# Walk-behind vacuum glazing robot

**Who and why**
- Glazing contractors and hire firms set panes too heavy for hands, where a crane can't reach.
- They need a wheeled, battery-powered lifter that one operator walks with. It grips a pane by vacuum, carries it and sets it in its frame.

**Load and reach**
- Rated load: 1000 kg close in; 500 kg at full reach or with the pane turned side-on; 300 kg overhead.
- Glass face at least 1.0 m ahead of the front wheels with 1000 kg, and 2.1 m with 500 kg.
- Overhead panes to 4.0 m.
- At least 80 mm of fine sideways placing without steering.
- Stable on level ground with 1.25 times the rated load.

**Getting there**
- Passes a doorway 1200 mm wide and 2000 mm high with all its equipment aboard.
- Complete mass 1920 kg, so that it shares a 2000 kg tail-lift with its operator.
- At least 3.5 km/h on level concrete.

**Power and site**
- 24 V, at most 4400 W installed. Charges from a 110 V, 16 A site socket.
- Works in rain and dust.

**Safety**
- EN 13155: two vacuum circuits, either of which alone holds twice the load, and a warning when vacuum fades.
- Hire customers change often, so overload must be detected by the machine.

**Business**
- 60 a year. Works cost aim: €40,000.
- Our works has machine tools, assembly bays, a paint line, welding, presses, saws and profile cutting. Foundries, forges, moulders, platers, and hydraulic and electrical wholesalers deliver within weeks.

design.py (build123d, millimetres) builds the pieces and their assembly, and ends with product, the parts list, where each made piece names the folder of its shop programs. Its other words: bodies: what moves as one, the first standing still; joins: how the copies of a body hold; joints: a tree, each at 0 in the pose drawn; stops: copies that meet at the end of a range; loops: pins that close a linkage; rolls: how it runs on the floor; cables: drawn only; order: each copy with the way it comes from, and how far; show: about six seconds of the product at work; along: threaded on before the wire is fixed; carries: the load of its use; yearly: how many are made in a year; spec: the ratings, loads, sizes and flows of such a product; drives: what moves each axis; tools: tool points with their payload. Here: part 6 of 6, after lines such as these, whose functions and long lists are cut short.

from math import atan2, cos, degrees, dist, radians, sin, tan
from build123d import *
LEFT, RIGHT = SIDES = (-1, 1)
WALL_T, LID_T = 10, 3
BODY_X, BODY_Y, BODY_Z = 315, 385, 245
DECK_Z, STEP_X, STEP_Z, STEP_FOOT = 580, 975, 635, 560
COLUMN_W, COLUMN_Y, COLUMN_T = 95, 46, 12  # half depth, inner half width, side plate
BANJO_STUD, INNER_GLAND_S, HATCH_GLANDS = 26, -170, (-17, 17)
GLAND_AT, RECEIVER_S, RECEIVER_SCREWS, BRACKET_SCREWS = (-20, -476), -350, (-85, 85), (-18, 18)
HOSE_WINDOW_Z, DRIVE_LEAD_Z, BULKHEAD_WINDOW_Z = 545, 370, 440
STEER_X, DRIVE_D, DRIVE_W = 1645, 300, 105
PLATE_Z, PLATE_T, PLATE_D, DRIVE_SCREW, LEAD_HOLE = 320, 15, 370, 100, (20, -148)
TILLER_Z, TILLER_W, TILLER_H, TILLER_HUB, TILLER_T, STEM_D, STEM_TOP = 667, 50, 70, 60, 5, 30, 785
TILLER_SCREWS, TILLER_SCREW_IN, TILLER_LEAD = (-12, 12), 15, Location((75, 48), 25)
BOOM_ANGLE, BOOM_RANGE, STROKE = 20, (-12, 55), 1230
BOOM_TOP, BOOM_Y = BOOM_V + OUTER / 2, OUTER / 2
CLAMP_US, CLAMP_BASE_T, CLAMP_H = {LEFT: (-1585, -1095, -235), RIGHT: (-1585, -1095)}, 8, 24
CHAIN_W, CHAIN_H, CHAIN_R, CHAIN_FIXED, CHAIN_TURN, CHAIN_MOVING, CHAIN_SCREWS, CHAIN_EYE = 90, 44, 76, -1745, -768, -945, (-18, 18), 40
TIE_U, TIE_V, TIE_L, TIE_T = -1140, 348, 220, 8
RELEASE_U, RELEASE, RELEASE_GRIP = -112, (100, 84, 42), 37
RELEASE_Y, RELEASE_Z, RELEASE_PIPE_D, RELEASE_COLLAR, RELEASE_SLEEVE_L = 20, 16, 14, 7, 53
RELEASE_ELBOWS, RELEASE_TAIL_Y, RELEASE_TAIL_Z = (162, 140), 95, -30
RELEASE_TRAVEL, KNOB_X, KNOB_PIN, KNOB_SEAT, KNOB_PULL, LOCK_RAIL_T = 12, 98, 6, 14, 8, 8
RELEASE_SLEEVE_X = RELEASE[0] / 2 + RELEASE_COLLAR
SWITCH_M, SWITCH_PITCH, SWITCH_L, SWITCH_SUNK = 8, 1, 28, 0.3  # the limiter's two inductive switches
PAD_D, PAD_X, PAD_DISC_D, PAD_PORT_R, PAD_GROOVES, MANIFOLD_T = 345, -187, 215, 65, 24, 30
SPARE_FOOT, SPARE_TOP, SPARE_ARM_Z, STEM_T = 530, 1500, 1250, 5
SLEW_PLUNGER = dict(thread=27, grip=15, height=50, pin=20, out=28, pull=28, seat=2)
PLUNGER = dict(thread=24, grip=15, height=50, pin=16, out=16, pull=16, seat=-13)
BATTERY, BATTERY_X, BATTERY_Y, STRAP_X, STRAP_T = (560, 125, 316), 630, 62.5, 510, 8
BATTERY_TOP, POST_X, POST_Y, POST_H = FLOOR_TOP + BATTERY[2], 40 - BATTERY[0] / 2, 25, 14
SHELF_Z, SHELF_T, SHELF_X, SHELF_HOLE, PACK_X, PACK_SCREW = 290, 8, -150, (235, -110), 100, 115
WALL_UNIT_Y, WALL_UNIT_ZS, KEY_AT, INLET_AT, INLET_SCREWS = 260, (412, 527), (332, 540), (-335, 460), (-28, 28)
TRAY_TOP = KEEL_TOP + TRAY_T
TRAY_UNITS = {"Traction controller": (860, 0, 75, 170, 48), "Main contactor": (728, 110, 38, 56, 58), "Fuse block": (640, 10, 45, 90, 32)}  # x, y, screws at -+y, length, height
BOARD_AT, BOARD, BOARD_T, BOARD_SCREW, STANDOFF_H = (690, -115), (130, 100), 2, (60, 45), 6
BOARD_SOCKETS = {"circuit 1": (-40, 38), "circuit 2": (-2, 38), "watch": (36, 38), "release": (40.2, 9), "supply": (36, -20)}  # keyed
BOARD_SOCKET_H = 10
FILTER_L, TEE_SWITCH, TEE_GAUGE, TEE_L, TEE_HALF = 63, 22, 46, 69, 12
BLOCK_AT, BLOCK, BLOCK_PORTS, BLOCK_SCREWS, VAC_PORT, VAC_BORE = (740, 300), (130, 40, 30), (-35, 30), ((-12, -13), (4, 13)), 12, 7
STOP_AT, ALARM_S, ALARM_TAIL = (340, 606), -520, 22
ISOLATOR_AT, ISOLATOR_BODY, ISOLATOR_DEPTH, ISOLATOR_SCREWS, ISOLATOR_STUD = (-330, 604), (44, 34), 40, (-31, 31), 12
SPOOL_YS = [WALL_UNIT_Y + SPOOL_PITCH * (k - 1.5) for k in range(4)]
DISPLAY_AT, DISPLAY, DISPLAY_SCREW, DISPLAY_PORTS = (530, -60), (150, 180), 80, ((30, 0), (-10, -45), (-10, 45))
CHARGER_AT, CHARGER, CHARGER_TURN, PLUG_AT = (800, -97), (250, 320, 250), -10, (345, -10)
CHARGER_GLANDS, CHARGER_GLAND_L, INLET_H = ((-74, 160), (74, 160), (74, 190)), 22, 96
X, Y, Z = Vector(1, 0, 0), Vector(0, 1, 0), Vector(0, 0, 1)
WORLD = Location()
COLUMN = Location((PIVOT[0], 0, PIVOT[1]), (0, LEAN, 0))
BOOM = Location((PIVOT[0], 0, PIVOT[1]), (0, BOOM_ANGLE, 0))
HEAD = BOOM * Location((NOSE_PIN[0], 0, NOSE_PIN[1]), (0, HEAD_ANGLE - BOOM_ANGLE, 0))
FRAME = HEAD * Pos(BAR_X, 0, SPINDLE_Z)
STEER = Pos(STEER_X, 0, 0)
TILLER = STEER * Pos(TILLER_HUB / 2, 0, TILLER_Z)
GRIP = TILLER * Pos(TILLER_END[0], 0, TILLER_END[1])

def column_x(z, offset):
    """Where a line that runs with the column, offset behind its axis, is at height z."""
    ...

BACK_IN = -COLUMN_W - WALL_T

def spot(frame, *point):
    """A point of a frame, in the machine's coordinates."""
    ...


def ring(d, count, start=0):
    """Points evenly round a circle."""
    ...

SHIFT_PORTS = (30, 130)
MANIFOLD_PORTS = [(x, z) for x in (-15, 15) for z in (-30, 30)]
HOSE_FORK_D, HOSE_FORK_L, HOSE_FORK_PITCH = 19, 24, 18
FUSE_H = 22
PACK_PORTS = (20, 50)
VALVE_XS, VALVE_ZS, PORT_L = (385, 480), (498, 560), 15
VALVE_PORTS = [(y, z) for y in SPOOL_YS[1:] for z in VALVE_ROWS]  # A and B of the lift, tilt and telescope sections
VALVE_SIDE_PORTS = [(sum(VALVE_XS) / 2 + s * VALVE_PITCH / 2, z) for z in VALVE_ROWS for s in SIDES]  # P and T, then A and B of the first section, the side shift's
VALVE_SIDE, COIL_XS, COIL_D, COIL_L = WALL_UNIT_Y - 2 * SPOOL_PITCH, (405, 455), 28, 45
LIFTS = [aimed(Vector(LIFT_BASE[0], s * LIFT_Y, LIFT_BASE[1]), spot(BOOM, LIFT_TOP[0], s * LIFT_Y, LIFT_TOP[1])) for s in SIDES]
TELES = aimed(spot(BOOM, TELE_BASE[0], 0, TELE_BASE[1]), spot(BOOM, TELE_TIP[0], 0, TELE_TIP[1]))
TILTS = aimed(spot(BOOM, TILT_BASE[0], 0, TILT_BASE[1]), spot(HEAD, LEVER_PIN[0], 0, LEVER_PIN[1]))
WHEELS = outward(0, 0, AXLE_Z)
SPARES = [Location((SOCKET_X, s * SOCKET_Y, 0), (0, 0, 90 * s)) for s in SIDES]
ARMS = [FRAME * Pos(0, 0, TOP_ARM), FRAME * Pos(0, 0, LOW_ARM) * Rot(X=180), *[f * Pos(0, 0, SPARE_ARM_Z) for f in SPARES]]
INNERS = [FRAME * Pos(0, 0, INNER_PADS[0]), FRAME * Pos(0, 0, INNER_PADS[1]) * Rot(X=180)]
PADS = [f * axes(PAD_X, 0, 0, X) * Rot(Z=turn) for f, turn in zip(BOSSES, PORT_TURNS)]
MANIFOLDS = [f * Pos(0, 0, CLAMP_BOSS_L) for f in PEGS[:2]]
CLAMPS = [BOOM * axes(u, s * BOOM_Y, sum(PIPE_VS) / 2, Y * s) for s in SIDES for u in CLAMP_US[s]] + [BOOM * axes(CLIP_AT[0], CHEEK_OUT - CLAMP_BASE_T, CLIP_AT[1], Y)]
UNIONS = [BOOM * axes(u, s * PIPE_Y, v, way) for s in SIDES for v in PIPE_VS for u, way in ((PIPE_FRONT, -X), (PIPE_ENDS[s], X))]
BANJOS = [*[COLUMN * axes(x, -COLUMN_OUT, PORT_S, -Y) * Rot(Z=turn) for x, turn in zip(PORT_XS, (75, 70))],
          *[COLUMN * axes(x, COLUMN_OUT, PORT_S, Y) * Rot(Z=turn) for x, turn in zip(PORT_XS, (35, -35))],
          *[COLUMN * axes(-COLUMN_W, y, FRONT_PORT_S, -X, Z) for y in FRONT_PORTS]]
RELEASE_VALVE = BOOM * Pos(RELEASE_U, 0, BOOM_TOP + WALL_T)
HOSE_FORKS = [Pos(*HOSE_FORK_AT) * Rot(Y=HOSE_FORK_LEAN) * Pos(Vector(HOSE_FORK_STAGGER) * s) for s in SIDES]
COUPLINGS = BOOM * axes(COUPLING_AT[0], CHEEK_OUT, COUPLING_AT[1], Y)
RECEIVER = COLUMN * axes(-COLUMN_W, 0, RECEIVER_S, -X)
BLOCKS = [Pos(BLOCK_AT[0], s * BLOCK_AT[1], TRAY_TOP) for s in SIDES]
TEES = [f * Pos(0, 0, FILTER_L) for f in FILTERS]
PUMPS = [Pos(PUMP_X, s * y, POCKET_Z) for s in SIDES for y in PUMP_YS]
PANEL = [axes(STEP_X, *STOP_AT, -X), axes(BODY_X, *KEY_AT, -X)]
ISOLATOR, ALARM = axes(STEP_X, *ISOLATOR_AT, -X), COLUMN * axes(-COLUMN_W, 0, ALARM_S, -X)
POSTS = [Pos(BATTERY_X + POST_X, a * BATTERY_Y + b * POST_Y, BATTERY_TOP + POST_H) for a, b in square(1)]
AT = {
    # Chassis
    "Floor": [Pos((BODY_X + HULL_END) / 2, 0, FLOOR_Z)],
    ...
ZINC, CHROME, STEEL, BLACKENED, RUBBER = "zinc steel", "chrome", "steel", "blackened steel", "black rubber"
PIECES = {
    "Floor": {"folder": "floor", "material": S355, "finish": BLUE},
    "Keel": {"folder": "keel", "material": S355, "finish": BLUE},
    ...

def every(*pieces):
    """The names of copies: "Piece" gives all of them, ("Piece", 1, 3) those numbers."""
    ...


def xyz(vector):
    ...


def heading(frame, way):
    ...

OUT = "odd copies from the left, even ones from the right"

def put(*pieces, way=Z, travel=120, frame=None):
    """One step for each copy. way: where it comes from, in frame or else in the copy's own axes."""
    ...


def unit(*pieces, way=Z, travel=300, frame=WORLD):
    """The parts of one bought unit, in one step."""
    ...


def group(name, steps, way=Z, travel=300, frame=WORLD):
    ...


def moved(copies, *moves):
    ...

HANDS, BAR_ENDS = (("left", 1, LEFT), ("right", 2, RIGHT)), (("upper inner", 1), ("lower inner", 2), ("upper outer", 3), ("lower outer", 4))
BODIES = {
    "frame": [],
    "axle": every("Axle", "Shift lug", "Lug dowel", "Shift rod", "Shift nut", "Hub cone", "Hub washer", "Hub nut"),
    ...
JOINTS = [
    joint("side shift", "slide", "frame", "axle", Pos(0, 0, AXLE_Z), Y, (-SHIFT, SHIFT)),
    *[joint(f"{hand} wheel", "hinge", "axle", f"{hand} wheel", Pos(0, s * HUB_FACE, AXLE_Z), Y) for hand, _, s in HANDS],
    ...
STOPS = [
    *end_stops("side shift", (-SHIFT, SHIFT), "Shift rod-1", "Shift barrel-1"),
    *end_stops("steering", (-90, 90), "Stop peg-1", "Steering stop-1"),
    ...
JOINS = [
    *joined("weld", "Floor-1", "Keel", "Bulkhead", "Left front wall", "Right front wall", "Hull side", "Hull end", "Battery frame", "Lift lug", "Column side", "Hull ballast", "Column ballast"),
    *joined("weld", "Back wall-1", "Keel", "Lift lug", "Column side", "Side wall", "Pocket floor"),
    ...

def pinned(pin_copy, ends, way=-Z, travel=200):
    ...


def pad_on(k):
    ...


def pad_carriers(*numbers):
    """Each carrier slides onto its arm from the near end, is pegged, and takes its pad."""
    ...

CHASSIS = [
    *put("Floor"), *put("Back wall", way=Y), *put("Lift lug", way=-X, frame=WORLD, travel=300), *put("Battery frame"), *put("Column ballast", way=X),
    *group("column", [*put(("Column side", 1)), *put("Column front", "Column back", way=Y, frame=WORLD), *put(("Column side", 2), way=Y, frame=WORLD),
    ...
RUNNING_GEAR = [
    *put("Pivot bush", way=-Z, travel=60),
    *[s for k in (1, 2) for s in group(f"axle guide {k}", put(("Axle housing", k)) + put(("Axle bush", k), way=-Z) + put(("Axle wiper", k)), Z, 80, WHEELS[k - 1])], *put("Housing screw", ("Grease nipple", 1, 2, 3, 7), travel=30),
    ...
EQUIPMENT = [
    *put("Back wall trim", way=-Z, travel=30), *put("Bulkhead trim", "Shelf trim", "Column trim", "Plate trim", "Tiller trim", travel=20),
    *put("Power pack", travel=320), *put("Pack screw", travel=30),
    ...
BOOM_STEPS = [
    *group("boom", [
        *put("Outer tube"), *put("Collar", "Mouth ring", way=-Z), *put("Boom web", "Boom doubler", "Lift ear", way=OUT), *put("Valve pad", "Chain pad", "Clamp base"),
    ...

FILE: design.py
HEAD_STEPS = [
    *group("knuckle", [*put("Knuckle"), *put("Slew barrel", way=-X), *put("Slew index"), *put("Lever hub"), *put("Lever", way=OUT), *put("Nose bush", "Slew bush", way=-Z, travel=60),
                       *put("Knuckle stop", "Head pin"), *put(("Grease nipple", 4, 5), "Head hole switch", "Slew switch", "Switch nut", travel=30)], -X, 350, BOOM),
    *put("Nose pin", travel=160), *put("Nose keeper", ("Pivot washer", 2), ("Pivot screw", 2, 4), travel=40),
    *unit("Tilt barrel", "Tilt rod", "Tilt eye", frame=BOOM), *pinned(("Long pin", 3), (5, 6)), *pinned(("Short pin", 1), (11, 12)),
    *group("fork", [*put("Fork bottom"), *put("Fork side", way=Y), *put("Fork tie", "Fork top")], -X, 200, HEAD),
    *put("Slew pin", travel=220), *put("Slew washer", "Slew nut", travel=50), *put("Slew stop", way=-Z), *unit("Slew plunger", "Slew bolt", travel=60, frame=HEAD),
    *group("yoke", [*put("Spindle"), *put("Notched disc", travel=160), *put("Yoke web"), *put("Yoke cheek", way=OUT)], -X, 250, HEAD),
    *pinned(("Pitch pin", 1), (17, 18)), *put("Pitch stop", way=-Z), *put("Pitch lock", travel=160),
    *group("main bar", [*put("Bar hub", "Bar disc"), *put("Bar rib", way=-X), *put("Half bar", "Bar strap"), *put("Plunger holder", way=X), *put("Spindle bush", way=-Z, travel=60)], -X, 160, HEAD),
    *put("Thrust washer", ("Locknut", 3, 4), ("Grease nipple", 6), travel=60), *unit("Rotation plunger", "Rotation bolt", travel=60, frame=HEAD),
    *[s for k in (1, 2) for s in (
        *group(f"inner bracket {k}", [*put(("Bar sleeve", 4 + k)), *put(("Pad sleeve", 8 + k), way=-X), *put(("Pad boss", 8 + k), way=-Y, frame=INNERS[k - 1]), *put(("Clamp boss", 2 + k, 8 + k))], Z, 650, INNERS[k - 1]),
        *pad_on(8 + k), *put(("Peg screw", 2 + k), ("Clamp lever", 2 + k), travel=90),
        *group(f"cross arm {k}", [*put(("Bar sleeve", k)), *put(("Cross arm", k), way=-X), *put(("Clamp boss", k, 4 + k))], Z, 350, ARMS[k - 1]),
        *put(("Hose manifold", k), ("Manifold bolt", k), ("Outlet blank", k), ("Clamp lever", k), ("Extension pin", k, k + 2)), *pad_carriers(2 * k - 1, 2 * k))],
]
FINISH = [
    *put("Hood", way=Vector(-1, 0, 1).normalized(), frame=WORLD, travel=250), *put("Nose strip", "Strip screw", travel=40),
    *put("Stop button", travel=50), *moved(every(("Panel nut", 1)), (70, 0, 0), (0, 0, 90)),
    *unit("Battery isolator", "Isolator key", travel=80, frame=ISOLATOR), *put("Isolator screw", travel=30),
    {"group": "deck lid", "steps": put("Deck lid") + put("Display", "Display screw", "Display nut", travel=70)},
    *moved(["@deck lid"], (0, 0, LID_T + 0.5), (-65, 0, 0), (0, 0, 140)), *put("Hand lever", travel=30),
    *[s for k, hand in ((1, LEFT), (2, RIGHT)) for s in moved(every(("Step lid", k)), (-20, 0, 0), (0, 0, 62), (0, 450 * hand, 0))], *put("Lid screw", travel=20),
    *put("Inner weight", "Outer weight", way=OUT, travel=380), *put("Weight spacer"), *put("Spacer screw", travel=20), *put("Lynch pin", "Lynch ring", travel=70),
    *put("Charger", "Handset", travel=60), *put("Mains plug", "Hose fork", frame=WORLD, travel=60),
    *[s for k in (1, 2) for s in group(f"socket {k}", [*put(("Socket plate", k)), *put(("Socket", k), way=OUT),
                                                       *group(f"liner {k}", put(("Socket floor", k), ("Socket liner", k)), -Z, 180)], Z, 120, WHEELS[k - 1])],
    *put("Socket screw", travel=30),
    *[s for k in (1, 2) for s in group(f"extension {k}", [
        *put(("Extension stem", k)), *group(f"spigot {k}", put(("Extension spigot", k), ("Spigot sleeve", k)), -Z, 120), *put(("Handle", k), way=Y),
        *group(f"extension arm {k}", put(("Bar sleeve", 2 + k), ("Clamp boss", 6 + k)) + put(("Long arm", k), way=-X), -Z, 1000),
        *put(("Peg screw", k), travel=30), *pad_carriers(3 + 2 * k, 4 + 2 * k)], Z, 260)],
]


def via(*points, frame=WORLD, body="frame"):
    """Points on a cable's way."""
    return [(body, spot(frame, *p), None) for p in points]


def port(frame, point=(0, 0, 0), way=Z, body="frame"):
    """A cable's end, with the way that points out of it; or a guide that it passes along way."""
    return [(body, spot(frame, *point), Vector(heading(frame, way)))]


def cable(d, finish, *legs):
    stations, through = [station for leg in legs for station in leg], []
    for i, (body, point, way) in enumerate(stations):
        if 0 < i < len(stations) - 1:
            chord = ((point - stations[i - 1][1]).normalized() + (stations[i + 1][1] - point).normalized()).normalized()
            way = chord if way is None else way * (1 if way.dot(chord) > 0 else -1)
        elif i:
            way = -way
        through.append([body, xyz(point), xyz(way)])
    return {"d": d, "finish": finish, "through": through}


def on_boom(*points):
    return via(*points, frame=BOOM, body="boom")


def on_nose(*points):
    return via(*points, frame=BOOM, body="inner boom")


def on_bar(*points):
    return via(*points, frame=FRAME, body="pad frame")


def through_chain(y):
    """The energy chain's way: back along the outer boom, up through a half turn, and forward to the nose."""
    low = BOOM_TOP + TIE_T + CHAIN_H / 2 + 3
    return [*port(BOOM, (CHAIN_FIXED + 18, y, low), X, "boom"), *port(BOOM, (CHAIN_TURN, y, low), X, "boom"), *port(BOOM, (CHAIN_TURN + CHAIN_R, y, low + CHAIN_R), Z, "boom"),
            *port(BOOM, (CHAIN_TURN, y, low + 2 * CHAIN_R), X, "boom"), *port(BOOM, (CHAIN_MOVING + 18, y, low + TIE_V - BOOM_TOP), X, "inner boom")]


def through_back_wall(y, z):
    return port(WORLD, (1090, y, z), X) + port(WORLD, (column_x(z, BACK_IN) - 15, y, z), X)


def valve_port(k):
    """A hose from the valve bank into its lane along the right side box."""
    y, z = VALVE_PORTS[k]
    lane = 214 + 20 * (k // 2), (542 if k < 2 else 506) - 18 * (k % 2)
    return port(WORLD, (VALVE_XS[1] + PORT_L, y, z), X) + port(WORLD, (660, *lane), X) + port(WORLD, (800, *lane), X)


def valve_side(k):
    x, z = VALVE_SIDE_PORTS[k]
    return port(WORLD, (x, VALVE_SIDE - PORT_L, z), -Y)


def banjo_foot(k):
    """A hose rises inside the column and turns into a bulkhead fitting."""
    foot = spot(COLUMN.inverse() * BANJOS[k], 0, 0, -BANJO_STUD - 40)
    x = foot.X + (7, 7, -7, -7, 0, 0)[k]  # those from the left and the right pass each other
    return port(COLUMN, (x, foot.Y, -400)) + port(COLUMN, (x, foot.Y, foot.Z - 40)) + port(BANJOS[k], (0, 0, -BANJO_STUD), -Z)


def banjo(k):
    return port(BANJOS[k], (46, 0, 12), X)


def union(k):
    return port(UNIONS[k], (0, 0, 48), body="boom")


def elbow(k, body="pad frame"):
    return port(PADS[k - 1], (PAD_PORT_R + 26, 0, 58), X, body)


def outlet(manifold, k):
    return port(MANIFOLDS[manifold], (*MANIFOLD_PORTS[k], MANIFOLD_T + 28), body="pad frame")


def inlet(manifold, x):
    return port(MANIFOLDS[manifold], (x, -77, MANIFOLD_T / 2), -Y, "pad frame")


def terminal(name, a, b, way):
    """A cable lug on one of a tray unit's studs."""
    x, y, half, length, height = TRAY_UNITS[name]
    return port(Pos(x + a * (length / 2 - 14), y + b * (half - 24), TRAY_TOP + height + 8), way * 6, way)


def post(k):
    return port(POSTS[k])


def isolator(s):
    """A cable lug that hangs down from one of the isolator's studs."""
    return port(WORLD, (STEP_X + ISOLATOR_DEPTH + 10, ISOLATOR_AT[0] + s * ISOLATOR_STUD, ISOLATOR_AT[1] - 5), -Z)


def board(socket, y=0):
    """A lead in the plug of one of the relay board's sockets."""
    x, middle = BOARD_SOCKETS[socket]
    return port(AT["Relay board"][0], (x, middle + y, BOARD_T + BOARD_SOCKET_H))


def controller(y):
    """A lead in the traction controller's signal plug."""
    x, middle, _, _, height = TRAY_UNITS[CONTROLLER]
    return port(WORLD, (x, middle + y, TRAY_TOP + height + 8))


def driver(x, y=0):
    """A lead in the valve driver's plug."""
    return port(AT["Valve driver"][0], (x, y, 76))


def to_driver(x, y):
    """The way forward along the left side box."""
    return via((990, -130, 545), (880, -228, 535), (520, -245, 480 + y)) + driver(x, y)


def display(k):
    return port(AT["Display"][0], (*DISPLAY_PORTS[k], -34), -Z)


def gland(k, x=0):
    """Into the column through a gland."""
    return port(AT["Gland"][k], (x, 0, 20)) + port(AT["Gland"][k], (x, 0, -WALL_T))


def from_alarm(y):
    return port(ALARM, (y, 0, -ALARM_TAIL), -Z) + via((-52, y, ALARM_S - 25), frame=COLUMN) + back(through_back_wall(y, 592))


def down_the_boom(k):
    """A signal lead follows the black hose from the release valve round the pivot, and goes in at the hatch."""
    return [*on_boom((48, 62 + 5 * k, 231), (72 + 5 * k, 98, 190), (140 + 5 * k, 96, 55), (205 + 5 * k, 62, -85)), *gland(3, 5 * k - 2.5),
            *via((55, 20 + 5 * k, -230), (30, 20 + 5 * k, -520), frame=COLUMN), *back(through_back_wall(18 + 8 * k, 575))]


def charger_gland(k):
    x, z = CHARGER_GLANDS[k]
    return port(AT["Charger"][0], (x, -CHARGER[1] / 2 - CHARGER_GLAND_L, z), -Y)


def arch(y, r):
    """The slack between the column and the telescope cylinder, which lies between the boom's webs."""
    return on_boom((-190 + r, y, -10), (-190, y, r - 10), (-190 - r, y, -5))


def back(leg):
    return leg[::-1]


OIL, AIR, GAUGE, POWER, TRACTION, SIGNAL, THIN = 13, 10, 6, 11, 22, 5, 4  # outside diameters
BLUE_HOSE, RED_LEAD = "#1478d8 plastic", "#b01818 plastic"
CIRCUITS = ((LEFT, RUBBER), (RIGHT, BLUE_HOSE))
CONTROLLER, CONTACTOR, FUSES = TRAY_UNITS
PACK = AT["Power pack"][0]

# Oil, 200 bar: power pack to valve bank, and from its four sections to side shift, lift, telescope and tilt. The sections' reliefs hold the lift to 180 bar,
# the side shift to 100, the telescope's push to 90 and the tilt's push to 65. Each spool has its hand lever on the deck.
# Both lift cylinders hang on one section, and their hoses have a bow of slack for the barrels' swing. Each pair is drawn as one as far as its tee
HOSES = [
    *[cable(OIL, RUBBER, port(PACK, (0, y, 204)), via((150, y + 10, 548), (320, 95 - 25 * k, 530)), valve_side(k)) for k, y in enumerate(reversed(PACK_PORTS))],
    *[cable(OIL, RUBBER, valve_side(2 + k), via((VALVE_SIDE_PORTS[2 + k][0] - 8, 20, 505 + 15 * k), (320, -100 - 25 * k, 480)), port(WORLD, (235, -95 - 30 * k, SHELF_Z + 40)),
            port(AT["Shift barrel"][0], (36, 0, z), X)) for k, z in enumerate(reversed(SHIFT_PORTS))],
    *[cable(OIL, RUBBER, valve_port(i), via(*[(x, y, 542 - 18 * i) for x, y in ([(890, 130), (955 + 15 * i, -70 + 15 * i)] if s == LEFT else [(895, 255), (965, 225), (1010, 140 + 18 * i)])]),
            port(LIFTS[s > 0][0], (-72, 22 * i - 11, 110), -X, f"{'left' if s == LEFT else 'right'} lift barrel")) for s in SIDES for i in (0, 1)],
    *[cable(OIL, RUBBER, valve_port(2 + i), via((975 + 18 * (i // 2), 130, 500 - 14 * (i % 2))), through_back_wall(-26 + 16 * (i % 2), 519 + 16 * (i // 2)), banjo_foot(k))
      for i, k in enumerate((0, 1, 4, 5))],
    cable(OIL, RUBBER, banjo(0), on_boom((2, -108, -75), (48, -108, 40), (25, -100, 125)), union(1)),
    cable(OIL, RUBBER, banjo(1), on_boom((58, -108, -68), (122, -106, 27), (116, -98, 135), (15, -84, 203)), union(3)),
    *[cable(OIL, RUBBER, banjo(4 + k), arch(22 * s, 70), on_boom((-345, 22 * s, -70)), port(TELES[0], (-130, 11 * s, 170), -Z, "telescope barrel")) for k, s in enumerate(SIDES)],
    *[cable(OIL, RUBBER, union(2 * k), on_boom((-1775, -88 + 4 * k, 205 + 18 * k), (-1812 + 6 * k, -58 + 12 * k, 245 + 4 * k)), through_chain(-24 + 16 * k),
            on_nose((-1015, -24 + 16 * k, 440 + 6 * k), (-1085, -26 + 18 * k, 492 + 6 * k)), port(TILTS[0], (61, -30 + 22 * k, 110), -Z, "tilt barrel")) for k in (0, 1)],
]

# Vacuum: two circuits, black and blue, each with two pumps, a non-return valve, a tank with the switch that starts them, a filter, a tee for its gauge and its
# warning switch, its way through the release valve on the boom, and half of the pads. The valve stays where it is put, and moves only with its knob pulled up.
# At grip the way from the tee to the pads is open, so gauge and switch read what the pads have. At release it vents the pads and shuts the tanks off, which then
# fill for the next pane. Where two hoses share a point they are teed there
for k, (s, colour) in enumerate(CIRCUITS):
    twin = Pos(5 * s, -4 * s, 3 * s)
    HOSES += [
        *[cable(AIR, colour, port(f, (-32, 0, 140)), via((1000, (f.position.Y + s * BLOCK_AT[1]) / 2, 468)), port(BLOCKS[k], (BLOCK[0] / 2 + 51, 0, BLOCK[2] / 2), X)) for f in PUMPS[2 * k:2 * k + 2]],
        cable(AIR, colour, port(AT["Hose nipple"][k], (0, 0, 23)), via((465, s * 290, 420)), port(AT["Hose nipple"][2 + k], (0, 0, 23))),
        cable(GAUGE, colour, port(TEES[k], (0, TEE_HALF + 12, TEE_GAUGE), Y), via((880, s * 280, 567), (800, s * 190, 568), (640, DISPLAY_AT[1] + s * 110, 562), (550, DISPLAY_AT[1] + s * 70, 515)),
              display(1 + k)),
        cable(AIR, colour, port(TEES[k], (0, 0, TEE_L)), via((985, s * 255, 510), (1025, s * 110, 500)), through_back_wall(18 + 14 * k, 498 + 16 * k), banjo_foot(2 + k)),
        cable(AIR, colour, banjo(2 + k), via((75 + 20 * k, 84, -238 + 72 * k), frame=COLUMN), on_boom((180 - 20 * k, 100, -105 + 20 * k), (135 - 8 * k, 102 + 10 * k, 50)),
              port(RELEASE_VALVE, (RELEASE_ELBOWS[k], RELEASE_TAIL_Y, RELEASE_TAIL_Z), -Z, "boom")),
        cable(AIR, colour, port(RELEASE_VALVE, (-RELEASE[0] / 2 - 18, s * RELEASE_Y, RELEASE_Z), -X, "boom"), on_boom((-280 + 20 * k, 22 + 24 * k, 250 - 4 * k), (-355 + 25 * k, 78 + 8 * k, 222 - 10 * k)), union(7 - 2 * k)),
        cable(AIR, colour, union(6 - 2 * k), on_boom((-1775, 84 + 4 * k, 223 - 18 * k), (-1806 - 6 * k, 46 + 12 * k, 249 - 4 * k)), through_chain(8 + 16 * k),
              on_nose((-985, 22 + 14 * k, 388 - 6 * k), (-1045, 84, 386 - 14 * k), (-1130, 88, 362 - 22 * k)), port(CLAMPS[-1], (0, 13 * s, CLAMP_BASE_T + CLAMP_H / 2), X, "inner boom"),
              port(COUPLINGS, (42, 18 * s, 14), X, "inner boom")),
        cable(AIR, colour, port(COUPLINGS, (-95, 18 * s, 14), -X, "inner boom"), on_nose((-2020 + 16 * k, 98, 250 - 16 * k)),
              via((-393, 110, 1874), (-415, 170, 1719), (-529, 250, 1533), (-641, 330, 1475), (-698, 420, 1561), frame=twin, body="inner boom"),
              port(HOSE_FORKS[k], (0, -HOSE_FORK_PITCH / 2, -HOSE_FORK_L), -Z, "yoke")),
        cable(AIR, colour, port(HOSE_FORKS[k], (0, 0, HOSE_FORK_L), Z, "yoke"), via((-598, 450, 1898), (-646, 390, 2088), (-800, 270, 2194), frame=twin, body="yoke"),
              on_bar((55 + 10 * s, 125, 395)), inlet(0, -15 * s)),
        cable(AIR, colour, port(HOSE_FORKS[k], (0, HOSE_FORK_PITCH / 2, -HOSE_FORK_L), -Z, "yoke"), via((-723, 440, 1589), (-835, 350, 1555), frame=twin, body="yoke"),
              on_bar((50 + 10 * s, 190, -335), (15 * s, 85, -355)), inlet(1, 15 * s)),
    ]
HOSES += [
    cable(AIR, BLUE_HOSE, elbow(1), on_bar((-122, -205, 450), (-100, -150, 305), (-72, -50, 258), (-55, 90, 262), (-25, 270, 370), (5, 270, 560)), outlet(0, 0)),
    cable(AIR, RUBBER, elbow(2), on_bar((-100, 365, 740), (-25, 360, 715), (5, 230, 690)), outlet(0, 3)),
    cable(AIR, RUBBER, elbow(9), on_bar((-100, 30, 190), (-40, 85, 190), (-20, 120, 330), (-15, 150, 540)), outlet(0, 2)),
    cable(AIR, BLUE_HOSE, elbow(3), on_bar((-115, 385, -640), (-100, 400, -520), (-20, 270, -520)), outlet(1, 3)),
    cable(AIR, RUBBER, elbow(4), on_bar((-120, -170, -400), (-95, -60, -345), (-55, 60, -350), (40, 130, -335), (70, 230, -400), (10, 215, -495)), outlet(1, 0)),
    cable(AIR, BLUE_HOSE, elbow(10), on_bar((-75, 72, -125), (0, 125, -150), (50, 140, -260), (35, 160, -460)), outlet(1, 2)),
    # An extension's hoses are stowed down its stem; in use they are drawn out and plugged into the manifold's two end couplings.
    *[cable(AIR, colour, elbow(5 + 2 * i + k, "frame"), via((-100, s * 205, SPARE_TOP - 25), (-40, s * 80, SPARE_TOP + 42), frame=f),
            port(f, (0, s * 10, SPARE_TOP)), port(f, (0, s * 10, SPARE_FOOT + 200))) for i, f in enumerate(SPARES) for k, (s, colour) in enumerate(CIRCUITS)],
]

# Rails, all from two 12 V 200 Ah batteries in series, through the 250 A fuse on the plus post and the isolator, whose key stands outside on the deck's step:
#   24 V 250 A, main contactor, 35 mm2: power pack (3 kW, 165 A), whose start relay the valve driver switches; and traction controller (65 A, 200 A at peak,
#     80 A while the pump runs), from which one cable carries the motor phases (1.2 kW, 3 x 25 mm2), speed sensor and spring brake.
#   24 V 10 A, fuse block, 1.5 mm2: key switch, stop button, and at the valve driver the receiver's stop relay, in series to the contactor coil and the eight valve
#     coils (30 W, two at once). A stop drops the contactor, shuts the valves and sets the brake. Tiller head and 5 V steering sensor go to the controller.
#     The handset works the four hydraulic axes through the receiver and the valve driver. With the key at "levers" the receiver's relay is bridged, and the
#     spool switches under the hand levers call for the pump.
#   24 V 20 A, fuse block, live after a stop, 2.5 mm2: relay board. Each vacuum circuit has its own fuse, relay and plug there, for two pumps (40 W each), tank
#     switch and pad switch. A third fuse feeds gauge panel, alarm and a loop through both pad switches, which is closed while both circuits have 0.75 bar.
#     The release valve's two switches close only at release, so a broken lead counts as grip: one mutes the alarm, the other frees the valve driver.
#     At grip, an open loop or a lost supply sounds the alarm, on its own cell, and the valve driver bars lifting and travel: from the moment that the pads are
#     set until both circuits hold, and again if either fades. At release the empty machine is silent and travels.
#   24 V 40 A, fuse block, 6 mm2: the charger (30 A) plugs into the inlet.
# Load moment limiter: the valve driver reads both chambers of each lift cylinder, on the cylinder's side of its load-holding valve, and the boom's stroke and
# angle, and weighs the pane. The slew switch is closed while the head is within 10 degrees of straight, and the head hole switch while the head pin is in its
# first hole: with the one open the chart is 500 kg, with the other 300. It is 600 kg at most until the extensions are confirmed on the handset.
#     With them on it is to allow 1052 kg, their own 52 included, but until the slew latch is built it stays at 500 at most.
#     Until dry glass is confirmed too, it is 200 kg at most on six pads and 340 on ten, the extensions' 52 included.
# At 110% of the chart the driver sounds the alarm, bars travel and cuts every move that would raise the moment. So a heavier pane sounds it as soon as it is
# swung off straight; one that is picked up slewed is weighed on the shorter arm.
# Leads of 10 mm and under are twin or multi-core, and carry their own return, unless a black one is drawn beside them.
LEADS = [
    cable(POWER, RED_LEAD, post(1), via((BATTERY_X + POST_X, 0, BATTERY_TOP + POST_H + 38)), post(2)),
    cable(POWER, RED_LEAD, port(POSTS[3], (0, -4, FUSE_H + 7), -Y), via((440, -20, 478), (490, -200, 474), (570, -345, 490), (800, -358, 500), (975, -352, 520)), isolator(LEFT)),
    cable(POWER, RED_LEAD, isolator(RIGHT), via((1000, -275, 530), (900, -130, 548), (780, 0, 550)), terminal(CONTACTOR, -1, -1, -Y)),
    cable(POWER, RED_LEAD, terminal(FUSES, 1, 1, Y), terminal(CONTACTOR, -1, -1, -Y)),
    cable(POWER, RED_LEAD, terminal(CONTACTOR, 1, -1, X), via((780, 85, 520)), terminal(CONTROLLER, -1, 1, Y)),
    cable(POWER, RED_LEAD, terminal(CONTACTOR, -1, 1, Y), via((675, 175, 526), (590, 162, 538), (500, 95, 540), (350, 20, 490)), port(PACK, (192, 0, 186), X)),
    cable(POWER, RUBBER, post(0), via((440, -80, 484), (600, -48, 515)), terminal(CONTROLLER, -1, -1, -X)),
    cable(POWER, RUBBER, post(0), via((430, -62, 478), (540, -25, 508)), terminal(FUSES, -1, -1, Z)),
    cable(POWER, RUBBER, post(0), via((350, -70, 485)), port(PACK, (170, -6, 171), -Y)),
    # The traction cable lies on the drive plate in most of a turn round the steering tube, which opens and closes as it steers
    cable(TRACTION, RUBBER, terminal(CONTROLLER, 1, -1, X), through_back_wall(-24, 497), via((1330, -12, 432)), port(WORLD, (column_x(DRIVE_LEAD_Z, COLUMN_W), 0, DRIVE_LEAD_Z), X),
          via((-140, 55, 362), (-80, 128, 358), (0, 152, 358), frame=STEER), via((108, 108, 358), (152, 0, 358), (112, -108, 361), frame=STEER, body="steering"),
          port(STEER, (*LEAD_HOLE, PLATE_Z + PLATE_T / 2), Vector(1, 0, 1).normalized(), "steering"), port(AT["Drive motor"][0], (0, 88, 48), Y, "steering")),
    cable(10, RUBBER, controller(16), via((900, 18, 546), (975, 19, 540)), through_back_wall(20, 550), via((1340, 22, 640)), back(gland(0)),
          via((1430, -150, 672), (1530, -180, 636), (1660, -155, 634)), via((38, -78, -6), frame=TILLER, body="steering"),
          port(TILLER, (TILLER_LEAD.position.X, -TILLER_W / 2 + 2, TILLER_LEAD.position.Y), Vector(2, 2, 1).normalized(), "steering"),
          via((135, 2, 100), (178, 0, 185), (232, 0, 320), frame=TILLER, body="steering"), port(GRIP, (-28, 0, 0), -X, "steering")),
    cable(SIGNAL, RUBBER, port(AT["Angle sensor"][0], (0, 0, 112)), via((STEER_X - 8, -8, 945)), gland(2),
          via((50, -10, -230), (10, 32, -520), frame=COLUMN), back(through_back_wall(32, 548)), via((900, 5, 540)), controller(0)),
    cable(SIGNAL, RUBBER, controller(-16), via((820, -60, 545), (740, -180, 545), (600, -205, 525), (480, -240, 470)), driver(25, -7)),
    cable(8, RUBBER, port(RECEIVER, way=-Z), via((-62, -20, RECEIVER_S - 40), (-62, -34, -500), frame=COLUMN), back(through_back_wall(-32, 552)), to_driver(20, 0)),
    cable(SIGNAL, RUBBER, port(AT["Boom sensor"][0], (0, 17, 20), Y, "telescope barrel"), on_boom((-320, 0, -22)), arch(0, 58), via((-138, 0, INNER_GLAND_S + 35), frame=COLUMN), gland(1),
          via((-60, 0, -200), (-66, -18, -500), frame=COLUMN), back(through_back_wall(-18, 572)), to_driver(5, -7)),
    *[cable(SIGNAL, RUBBER, port(f, (0, 0, 47)), via((1075, spot(f, 0, 0, 70).Y, 556), (1040, spot(f, 0, 0, 47).Y / 2 - 60, 566)), to_driver(7 * k - 26, -7)) for k, f in enumerate(AT["Pressure sensor"])],
    cable(8, RUBBER, driver(0), via((470, -200, 500), (485, 0, 470), (465, 120, 470)), port(WORLD, (COIL_XS[1], SPOOL_YS[0] - COIL_D / 2, VALVE_ZS[0] - COIL_L / 2), -Y)),
    # The head's two switches share one lead. It lies round the lever hub, between lever and cheek, with slack for the tilt and the head pin's second hole, and comes back through the energy chain
    cable(THIN, RUBBER, port(AT["Slew switch"][0], (4, 0, SWITCH_L - 4), X, "knuckle"), via((-116, 44, -8), (-104, 44, 20), (-82, 44, 28), frame=HEAD, body="knuckle"),
          via((-58, 44, 0), (-52, 44, -65), (-25, 44, -90), frame=HEAD, body="lever"),
          port(AT["Head hole switch"][0], (-4, 0, SWITCH_L - 2), -X, "lever")),
    cable(THIN, RUBBER, port(AT["Head hole switch"][0], (4, 0, SWITCH_L - 2), X, "lever"), via((55, 44, -45), frame=HEAD, body="lever"),
          on_nose((-1990, 44, 195), (-2020, 44, 270), (-1950, 44, 325), (-1800, 44, 325), (-1200, 44, 325), (-1150, 40, 372), (-1060, 38, 376)), back(through_chain(38)),
          on_boom((-1770, 44, 250), (-1770, 66, 234), (-1700, 54, 229), (-1640, 54, 229), (-760, 54, 229), (-700, 54, 229), (-535, 30, 229), (-300, 20, 229), (-170, 48, 229), (-40, 50, 229)), down_the_boom(1), to_driver(-12, -7)),

    cable(THIN, RUBBER, port(RELEASE_VALVE, (RELEASE_SLEEVE_X + RELEASE_SLEEVE_L + RELEASE_TRAVEL, 0, LOCK_RAIL_T / 2), X, "boom"), on_boom((32, 15, 233)), down_the_boom(0),
          via((975, -95, 545), (800, -108, 535)), board("release")),
    cable(SIGNAL, RUBBER, driver(-20), via((440, -240, 520), (400, -130, 535), (300, -50, 530)), port(PACK, (150, -24, 186), -Y)),
    cable(SIGNAL, RUBBER, from_alarm(-4), to_driver(-25, 7)),
    cable(SIGNAL, RED_LEAD, terminal(FUSES, 0, 1, Z), via((615, 70, 548), (590, 190, 566), (530, 340, 565), (460, 356, 548), (390, 349, 541)), port(PANEL[1], (5, 0, -40), -Z)),
    cable(SIGNAL, RED_LEAD, port(PANEL[1], (4, 5, -40), -Z), via((390, 350, 534), (480, 358, 530), (930, 358, 535), (1040, 350, 560)), port(PANEL[0], (0, 0, -40), -Z)),
    cable(SIGNAL, RED_LEAD, port(PANEL[0], (5, 0, -40), -Z), via((1050, 320, 570), (975, 260, 548), (800, 150, 555), (640, -160, 552), (480, -245, 498)), driver(-10, 6)),
    cable(SIGNAL, RED_LEAD, terminal(CONTACTOR, 1, 1, Z), via((720, 60, 560), (620, -180, 545), (480, -255, 490)), driver(10, 6)),
    *[cable(7, colour, port(WORLD, (BODY_X, INLET_AT[0] + 5 * s, INLET_AT[1]), X), via((430, 8 * s - 325, 480), (510 + 8 * s, -190, 505), (560 + 30 * s, -65, 500)), stud)
      for s, colour, stud in ((-1, RUBBER, terminal(FUSES, -1, -1, -X)), (1, RED_LEAD, terminal(FUSES, 0, -1, -Y)))],
    cable(SIGNAL, RED_LEAD, terminal(FUSES, 1, -1, Z), via((700, -75, 535)), board("supply", -3)),
    cable(SIGNAL, RUBBER, terminal(FUSES, -1, -1, -Y), via((650, -70, 525), (700, -110, 520)), board("supply", 3)),
    cable(SIGNAL, RUBBER, board("watch"), via((700, -70, 518), (600, -62, 505)), display(0)),
    cable(SIGNAL, RUBBER, from_alarm(4), via((975, -80, 540), (800, -80, 530)), board("watch")),
    cable(SIGNAL, RUBBER, board("watch"), via((700, -120, 535), (600, -200, 515), (480, -245, 462)), driver(15, -7)),
    *[cable(SIGNAL, RUBBER, board(f"circuit {k + 1}"), via((720 + 30 * k, 40 * s - 80, 528 + 8 * k), (955, s * 200, 530), (1130, s * 295, 450)), port(f, (68, 0, 44), X))
      for k, s in enumerate(SIDES) for f in PUMPS[2 * k:2 * k + 2]],
    *[cable(SIGNAL, RUBBER, board(f"circuit {k + 1}"), via((675 + 25 * k, 65 * s - 75, 545), (f.position.X - 15, s * 220, 558)), port(f, (0, -s * y, z), Y * -s))
      for k, s in enumerate(SIDES) for f, y, z in ((AT["Vacuum switch"][k], 9, 52), (Pos(AT["Pad switch"][k].position), 12, 28))],
    *[cable(9, RUBBER, charger_gland(1 + k),
            via(*[(x + 9 * k, y, z - 9 * k * (z < 200)) for x, y, z in ((810, -355, 700), (730, -385, 615), (712, -418, 540), (722, -430, 400), (800, -455, 170), (805, -460, 75),
                                                                        (600, -455, 106), (395, -450, 88), (320, -425, 160), (298, -375, 300))]),
            port(AT["Charging inlet"][0], (10 * k - 5, INLET_H / 2, 8), Y)) for k in (0, 1)],
    cable(AIR, RUBBER, charger_gland(0), via((700, -325, 690), (705, -345, 620), (610, -325, DECK_Z + 8)),
          via(*[(415 + x * (1 - i / 45), -230 - y * (1 - i / 45), DECK_Z + 9 + 1.8 * i) for i, (x, y) in enumerate((ring(250, 6, 70) * 3)[:16])]),
          via((490, -130, DECK_Z + 45), (535, -55, DECK_Z + 32)), port(AT["Mains plug"][0], (0, 0, 116))),
]
CHAIN = [cable(CHAIN_H, "black plastic", through_chain(s * CHAIN_H / 2)) for s in SIDES]
CABLES = HOSES + LEADS + CHAIN

product = {
    "name": "Glazing robot",
    "yearly": 60,
    "pieces": PIECES,
    "bodies": BODIES,
    "joins": JOINS,
    "joints": JOINTS,
    "stops": STOPS,
    "loops": [*[{"between": [f"{hand} lift rod", "boom"], "at": xyz(LIFTS[k - 1][1].position), "axis": [0, 1, 0]} for hand, k, _ in HANDS],
              {"between": ["telescope rod", "inner boom"], "at": xyz(TELES[1].position), "axis": [0, 1, 0]},
              {"between": ["tilt rod", "lever"], "at": xyz(TILTS[1].position), "axis": [0, 1, 0]}],
    # The wheel drive is 1.2 kW through 30:1. Lift and tilt are rated at 160 bar and peak at their reliefs, on the lever arms as drawn (420 and 299). The shortest
    # arms are 256 (boom at 55 degrees) and 90 (tilt right down), where 1000 kg takes 108 and 176 bar. The telescope pushes 28 kN, a third of its buckling
    # load, and pulls 30. The brakes are the load-holding valves, and for the side shift its closed spool.
    "drives": [{"joint": "travel", "by": ["Drive housing-1", "Drive wheel-1"], "rated": 150, "peak": 450, "speed": 420, "brake": True},
               {"joint": "side shift", "by": ["Shift barrel-1", "Shift rod-1"], "rated": 7800, "peak": 8700, "speed": 10, "brake": True},
               {"joint": "lift", "by": ["Lift barrel-1", "Lift rod-1"], "rated": 51500, "peak": 58000, "speed": 2, "brake": True},
               {"joint": "telescope", "by": ["Telescope barrel-1", "Telescope rod-1"], "rated": 23000, "peak": 27500, "speed": 42, "brake": True},
               {"joint": "tilt", "by": ["Tilt barrel-1", "Tilt rod-1"], "rated": 20000, "peak": 25000, "speed": 5, "brake": True}],
    # The rated load is 1000 kg with the boom in and 500 kg with it out or the head slewed; level, the machine then has 1.47 and 1.28 times the tipping moment.
    # Fitted extensions count as load.
    "tools": [{"on": "Bar hub-1", "at": xyz(spot(FRAME, PAD_X, 0, 0)), "payload_kg": 1000}],
    "rolls": {"along": [-1, 0, 0], "wheels": [["left wheel", "Tyre-1"], ["right wheel", "Tyre-2"], ["travel", "Drive wheel-1"]]},
    "cables": CABLES,
    "order": CHASSIS + RUNNING_GEAR + EQUIPMENT + BOOM_STEPS + HEAD_STEPS + FINISH,
    "show": [{"move": {"roll": 500, "left outrigger bolt": 13, "right outrigger bolt": 13, "rotation bolt": PLUNGER["pull"], "slew bolt": SLEW_PLUNGER["pull"]}, "seconds": 1},
             {"move": {"left outrigger": 90, "right outrigger": 90, "rotation": 90, "steering": 30}, "seconds": 1.2},
             {"move": {"left outrigger bolt": 0, "right outrigger bolt": 0, "rotation bolt": 0}, "seconds": 0.2},
             {"move": {"lift": -20, "tilt": 20, "telescope": 400, "steering": 0}, "seconds": 1.2},
             {"move": {"lift": 33, "tilt": -33, "telescope": STROKE}, "seconds": 1.8},
             {"move": {"side shift": 45, "slew": 45}, "seconds": 0.8},
             {"move": {"side shift": 0, "slew": 0, "tilt": 50}, "seconds": 1.2},
             {"move": {"release knob": KNOB_PULL}, "seconds": 0.1},
             {"move": {"release": RELEASE_TRAVEL}, "seconds": 0.2},
             {"move": {"release knob": 0}, "seconds": 0.1}],
    # The pumps keep 0.78 to 0.82 bar of vacuum. At 0.75, where the alarm begins, a pad holds 4 kN along the glass: either circuit alone holds twice 600 kg on six pads, and twice 1000 kg on ten.
    "carries": [{"on": every(("Pad disc", 1, 2, 3, 4, 9, 10)), "newtons": 9810}],
    "spec": {"grams": 1920000, "volts": 24, "watts": 4400,
             "flows": [{"of": "oil", "bar": 200, "in": xyz(spot(UNIONS[1], 0, 0, 40)), "out": xyz(spot(UNIONS[0], 0, 0, 40)), "bore": 6},
                       {"of": "air", "in": xyz(spot(BLOCKS[0], 16 - BLOCK[0] / 2, 0, BLOCK[2] / 2)), "out": xyz(spot(BLOCKS[0], BLOCK[0] / 2 - 16, 0, BLOCK[2] / 2)), "bore": 5}]},
}
